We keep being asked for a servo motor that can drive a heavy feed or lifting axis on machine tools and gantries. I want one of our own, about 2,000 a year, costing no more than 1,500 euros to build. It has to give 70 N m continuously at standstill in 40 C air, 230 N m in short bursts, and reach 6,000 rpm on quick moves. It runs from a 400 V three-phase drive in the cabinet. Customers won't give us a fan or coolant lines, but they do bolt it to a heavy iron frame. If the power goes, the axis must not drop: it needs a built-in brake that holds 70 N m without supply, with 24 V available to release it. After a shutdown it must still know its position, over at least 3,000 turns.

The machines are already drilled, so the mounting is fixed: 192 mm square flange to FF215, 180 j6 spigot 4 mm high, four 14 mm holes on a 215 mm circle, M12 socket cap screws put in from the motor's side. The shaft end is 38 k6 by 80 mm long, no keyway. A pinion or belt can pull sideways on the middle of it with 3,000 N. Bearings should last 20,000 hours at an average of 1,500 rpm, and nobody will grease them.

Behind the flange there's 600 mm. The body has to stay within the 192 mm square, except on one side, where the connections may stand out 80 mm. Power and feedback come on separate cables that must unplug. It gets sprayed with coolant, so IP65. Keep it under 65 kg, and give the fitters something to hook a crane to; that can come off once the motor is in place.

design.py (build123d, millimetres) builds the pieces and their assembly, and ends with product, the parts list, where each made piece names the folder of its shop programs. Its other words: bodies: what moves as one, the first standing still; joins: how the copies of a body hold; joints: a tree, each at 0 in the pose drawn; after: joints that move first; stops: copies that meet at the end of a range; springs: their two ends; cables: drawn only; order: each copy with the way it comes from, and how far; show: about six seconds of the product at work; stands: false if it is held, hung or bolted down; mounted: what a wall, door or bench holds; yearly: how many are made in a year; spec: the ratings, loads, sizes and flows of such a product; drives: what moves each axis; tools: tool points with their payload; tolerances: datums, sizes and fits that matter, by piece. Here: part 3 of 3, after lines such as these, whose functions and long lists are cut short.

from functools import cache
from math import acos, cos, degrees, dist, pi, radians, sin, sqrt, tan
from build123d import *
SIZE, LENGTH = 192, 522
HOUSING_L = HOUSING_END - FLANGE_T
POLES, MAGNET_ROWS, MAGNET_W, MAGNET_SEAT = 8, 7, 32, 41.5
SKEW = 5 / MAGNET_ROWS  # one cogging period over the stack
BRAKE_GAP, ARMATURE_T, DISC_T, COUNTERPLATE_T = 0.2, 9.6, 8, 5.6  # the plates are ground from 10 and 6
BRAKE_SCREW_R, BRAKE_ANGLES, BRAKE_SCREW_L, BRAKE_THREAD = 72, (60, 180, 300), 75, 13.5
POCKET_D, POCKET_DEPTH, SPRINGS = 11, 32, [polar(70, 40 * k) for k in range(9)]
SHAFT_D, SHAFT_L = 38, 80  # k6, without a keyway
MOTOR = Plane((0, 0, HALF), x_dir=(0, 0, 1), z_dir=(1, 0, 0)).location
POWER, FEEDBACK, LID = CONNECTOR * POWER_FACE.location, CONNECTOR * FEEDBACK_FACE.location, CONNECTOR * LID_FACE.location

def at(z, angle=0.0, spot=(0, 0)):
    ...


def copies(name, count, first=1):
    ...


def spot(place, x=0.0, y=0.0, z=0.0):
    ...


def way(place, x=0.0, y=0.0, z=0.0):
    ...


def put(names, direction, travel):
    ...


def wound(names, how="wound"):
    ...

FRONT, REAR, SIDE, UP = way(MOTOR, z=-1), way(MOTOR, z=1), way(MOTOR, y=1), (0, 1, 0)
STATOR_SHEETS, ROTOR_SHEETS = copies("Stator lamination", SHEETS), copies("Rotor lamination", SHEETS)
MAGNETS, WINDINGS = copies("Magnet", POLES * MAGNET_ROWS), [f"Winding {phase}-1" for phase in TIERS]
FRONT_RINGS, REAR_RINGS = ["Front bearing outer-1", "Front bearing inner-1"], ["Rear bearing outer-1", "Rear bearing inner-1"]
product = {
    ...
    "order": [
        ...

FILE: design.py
        put("Dowel-1", FRONT, 15), put("Dowel-2", REAR, 15),
        *[put(name, REAR, HOUSING_L + 5) for name in copies("Band cover", 3)], put(copies("Band screw", 6), REAR, 15),
        # The encoder lead is laid in the shield's duct with both its plugs on, before the brake covers it
        {"group": "rear end", "steps": [
            {"put": ["Rear shield-1"]}, put("Rear liner-1", REAR, 30), put("Shield seal-2", FRONT, 15),
            {"group": "magnet", "steps": [{"put": ["Brake magnet body-1"]}, put("Brake coil-1", FRONT, 35)]},
            put("@magnet", FRONT, 45), put(copies("Brake spring", len(SPRINGS)), FRONT, 40), put("Armature-1", FRONT, 15),
            put(copies("Brake sleeve", 3), FRONT, 20), put(copies("Brake shim", 3), FRONT, 10), put("Friction disc-1", FRONT, 15),
            put("Counterplate-1", FRONT, 15), put(copies("Brake screw", 3), FRONT, BRAKE_SCREW_L + 5)]},
        # With the rotor still out, the plugs of brake and encoder are led up through the window
        put("@rear end", REAR, 90), put(copies("Shield screw", 4, 5), REAR, 40),
        {"group": "rotor", "steps": [
            {"put": ["Shaft-1"]}, put("Balance ring-1", REAR, 420),
            {"group": "core", "steps": [{"put": ROTOR_SHEETS[:1]}, *[put(sheet, REAR, 1) for sheet in ROTOR_SHEETS[1:]]]},
            put("@core", REAR, 420),
            *[put(name, way(at(0, SKEW * (k // POLES) + 360 / POLES * k), x=1), 15) for k, name in enumerate(MAGNETS)],
            put("Balance ring-2", REAR, 130), wound("Rotor banding-1"),
            put("Hub key-1", way(MOTOR, x=1), 15), put("Brake hub-1", REAR, 120), put("Hub circlip-1", REAR, 90),
            put(REAR_RINGS, REAR, 35), put("Rear circlip-1", REAR, 15),
            {"group": "flange", "steps": [{"put": ["Flange shield-1"]}, put("Front liner-1", REAR, 40), put(FRONT_RINGS, REAR, 40),
                                          put("Bearing retainer-1", REAR, 10), put(copies("Retainer screw", 4), REAR, 20), put("Shield seal-1", REAR, 30)]},
            put("@flange", FRONT, 135), put("Front circlip-1", FRONT, 100), put("Shaft seal-1", FRONT, 95)]},

        # The fixture holds the rotor by both centre holes, the rear one on a bar that slides in the rear liner, so the magnets can't draw it aside.
        # The brake is released with 24 V at its plug; the rear bearing is 5 into its liner before the slowly turned hub meets the disc's teeth
        put("@rotor", FRONT, 490), put(copies("Shield screw", 4), FRONT, 40),
        put("Wave spring-1", REAR, 15),
        {"group": "cap", "steps": [{"put": ["Bearing cap-1"]}, put("Cap seal-1", FRONT, 15), put("Cap seal-2", REAR, 15)]},
        put("@cap", REAR, 15), put(copies("Cap screw", 3), REAR, 20), put("Grommet-1", REAR, 20),
        {"group": "encoder", "steps": [{"put": ["Encoder body-1", "Encoder shaft-1"]}, put("Tether-1", FRONT, 25), put(copies("Tether screw", 2), FRONT, 25)]},
        put("@encoder", REAR, 30), put("Encoder screw-1", REAR, 55), put(copies("Tether screw", 2, 3), REAR, 30),
        {"group": "board", "steps": [{"put": ["Encoder board-1"]}, put(copies("Board plug", 2), REAR, 10)]},
        put("@board", REAR, 10), put(copies("Board screw", 3), REAR, 12),
        put("Encoder cover-1", REAR, 40), put(copies("Cover screw", 4), REAR, 50),
        put("Base gasket-1", SIDE, 10), put("Connector base-1", SIDE, 10),
        put(copies("Serrated washer", 4), SIDE, 60), put(copies("Base screw", 4), SIDE, 70), put("Brake plug-1", SIDE, 50),
        *[put(f"Earth {name}-1", SIDE, 40) for name in ("spacer", "lug", "spring washer", "screw")],
        {"group": "power socket", "steps": [{"put": ["Power socket-1"]}, put("Power socket seal-1", way(POWER, z=-1), 15)]},
        put("@power socket", way(POWER, z=1), 15), put(copies("Power socket screw", 4), way(POWER, z=1), 45), put("Socket collar-1", way(POWER, z=1), 22),
        {"group": "feedback socket", "steps": [{"put": ["Feedback socket-1"]}, put("Socket plug-1", FRONT, 10), put("Feedback socket seal-1", FRONT, 20)]},
        put("@feedback socket", REAR, 16), put(copies("Feedback socket screw", 4), REAR, 30),
        put("Lid gasket-1", way(LID, z=1), 10), put("Connector lid-1", way(LID, z=1), 20),
        put(copies("Serrated washer", 2, 5), way(LID, z=1), 40), put(copies("Lid screw", 2), way(LID, z=1), 50),
        put(copies("Lifting eye", 2), SIDE, 20), put("Rating plate-1", SIDE, 10),
    ],
    "show": [{"move": {"brake": BRAKE_GAP}, "seconds": 0.5}, {"move": {"shaft": 720}, "seconds": 2.5}, {"move": {"shaft": 630}, "seconds": 0.7},
             {"move": {"shaft": 0}, "seconds": 2}, {"move": {"brake": 0}, "seconds": 0.5}],
    "stands": False,
    "mounted": ["Flange shield-1"],
    "spec": {"size": [LENGTH + SHAFT_L, None, None], "grams": 55000, "volts": 400, "ip": 65, "mates": [["Flange shield-1", "PCD 215"]],
             "loads": [{"on": "Shaft-1", "newtons": 3000, "way": [0, 0, -1], "at": spot(MOTOR, z=-SHAFT_L / 2)}, {"joint": "shaft", "newton_metres": 70}]},
}
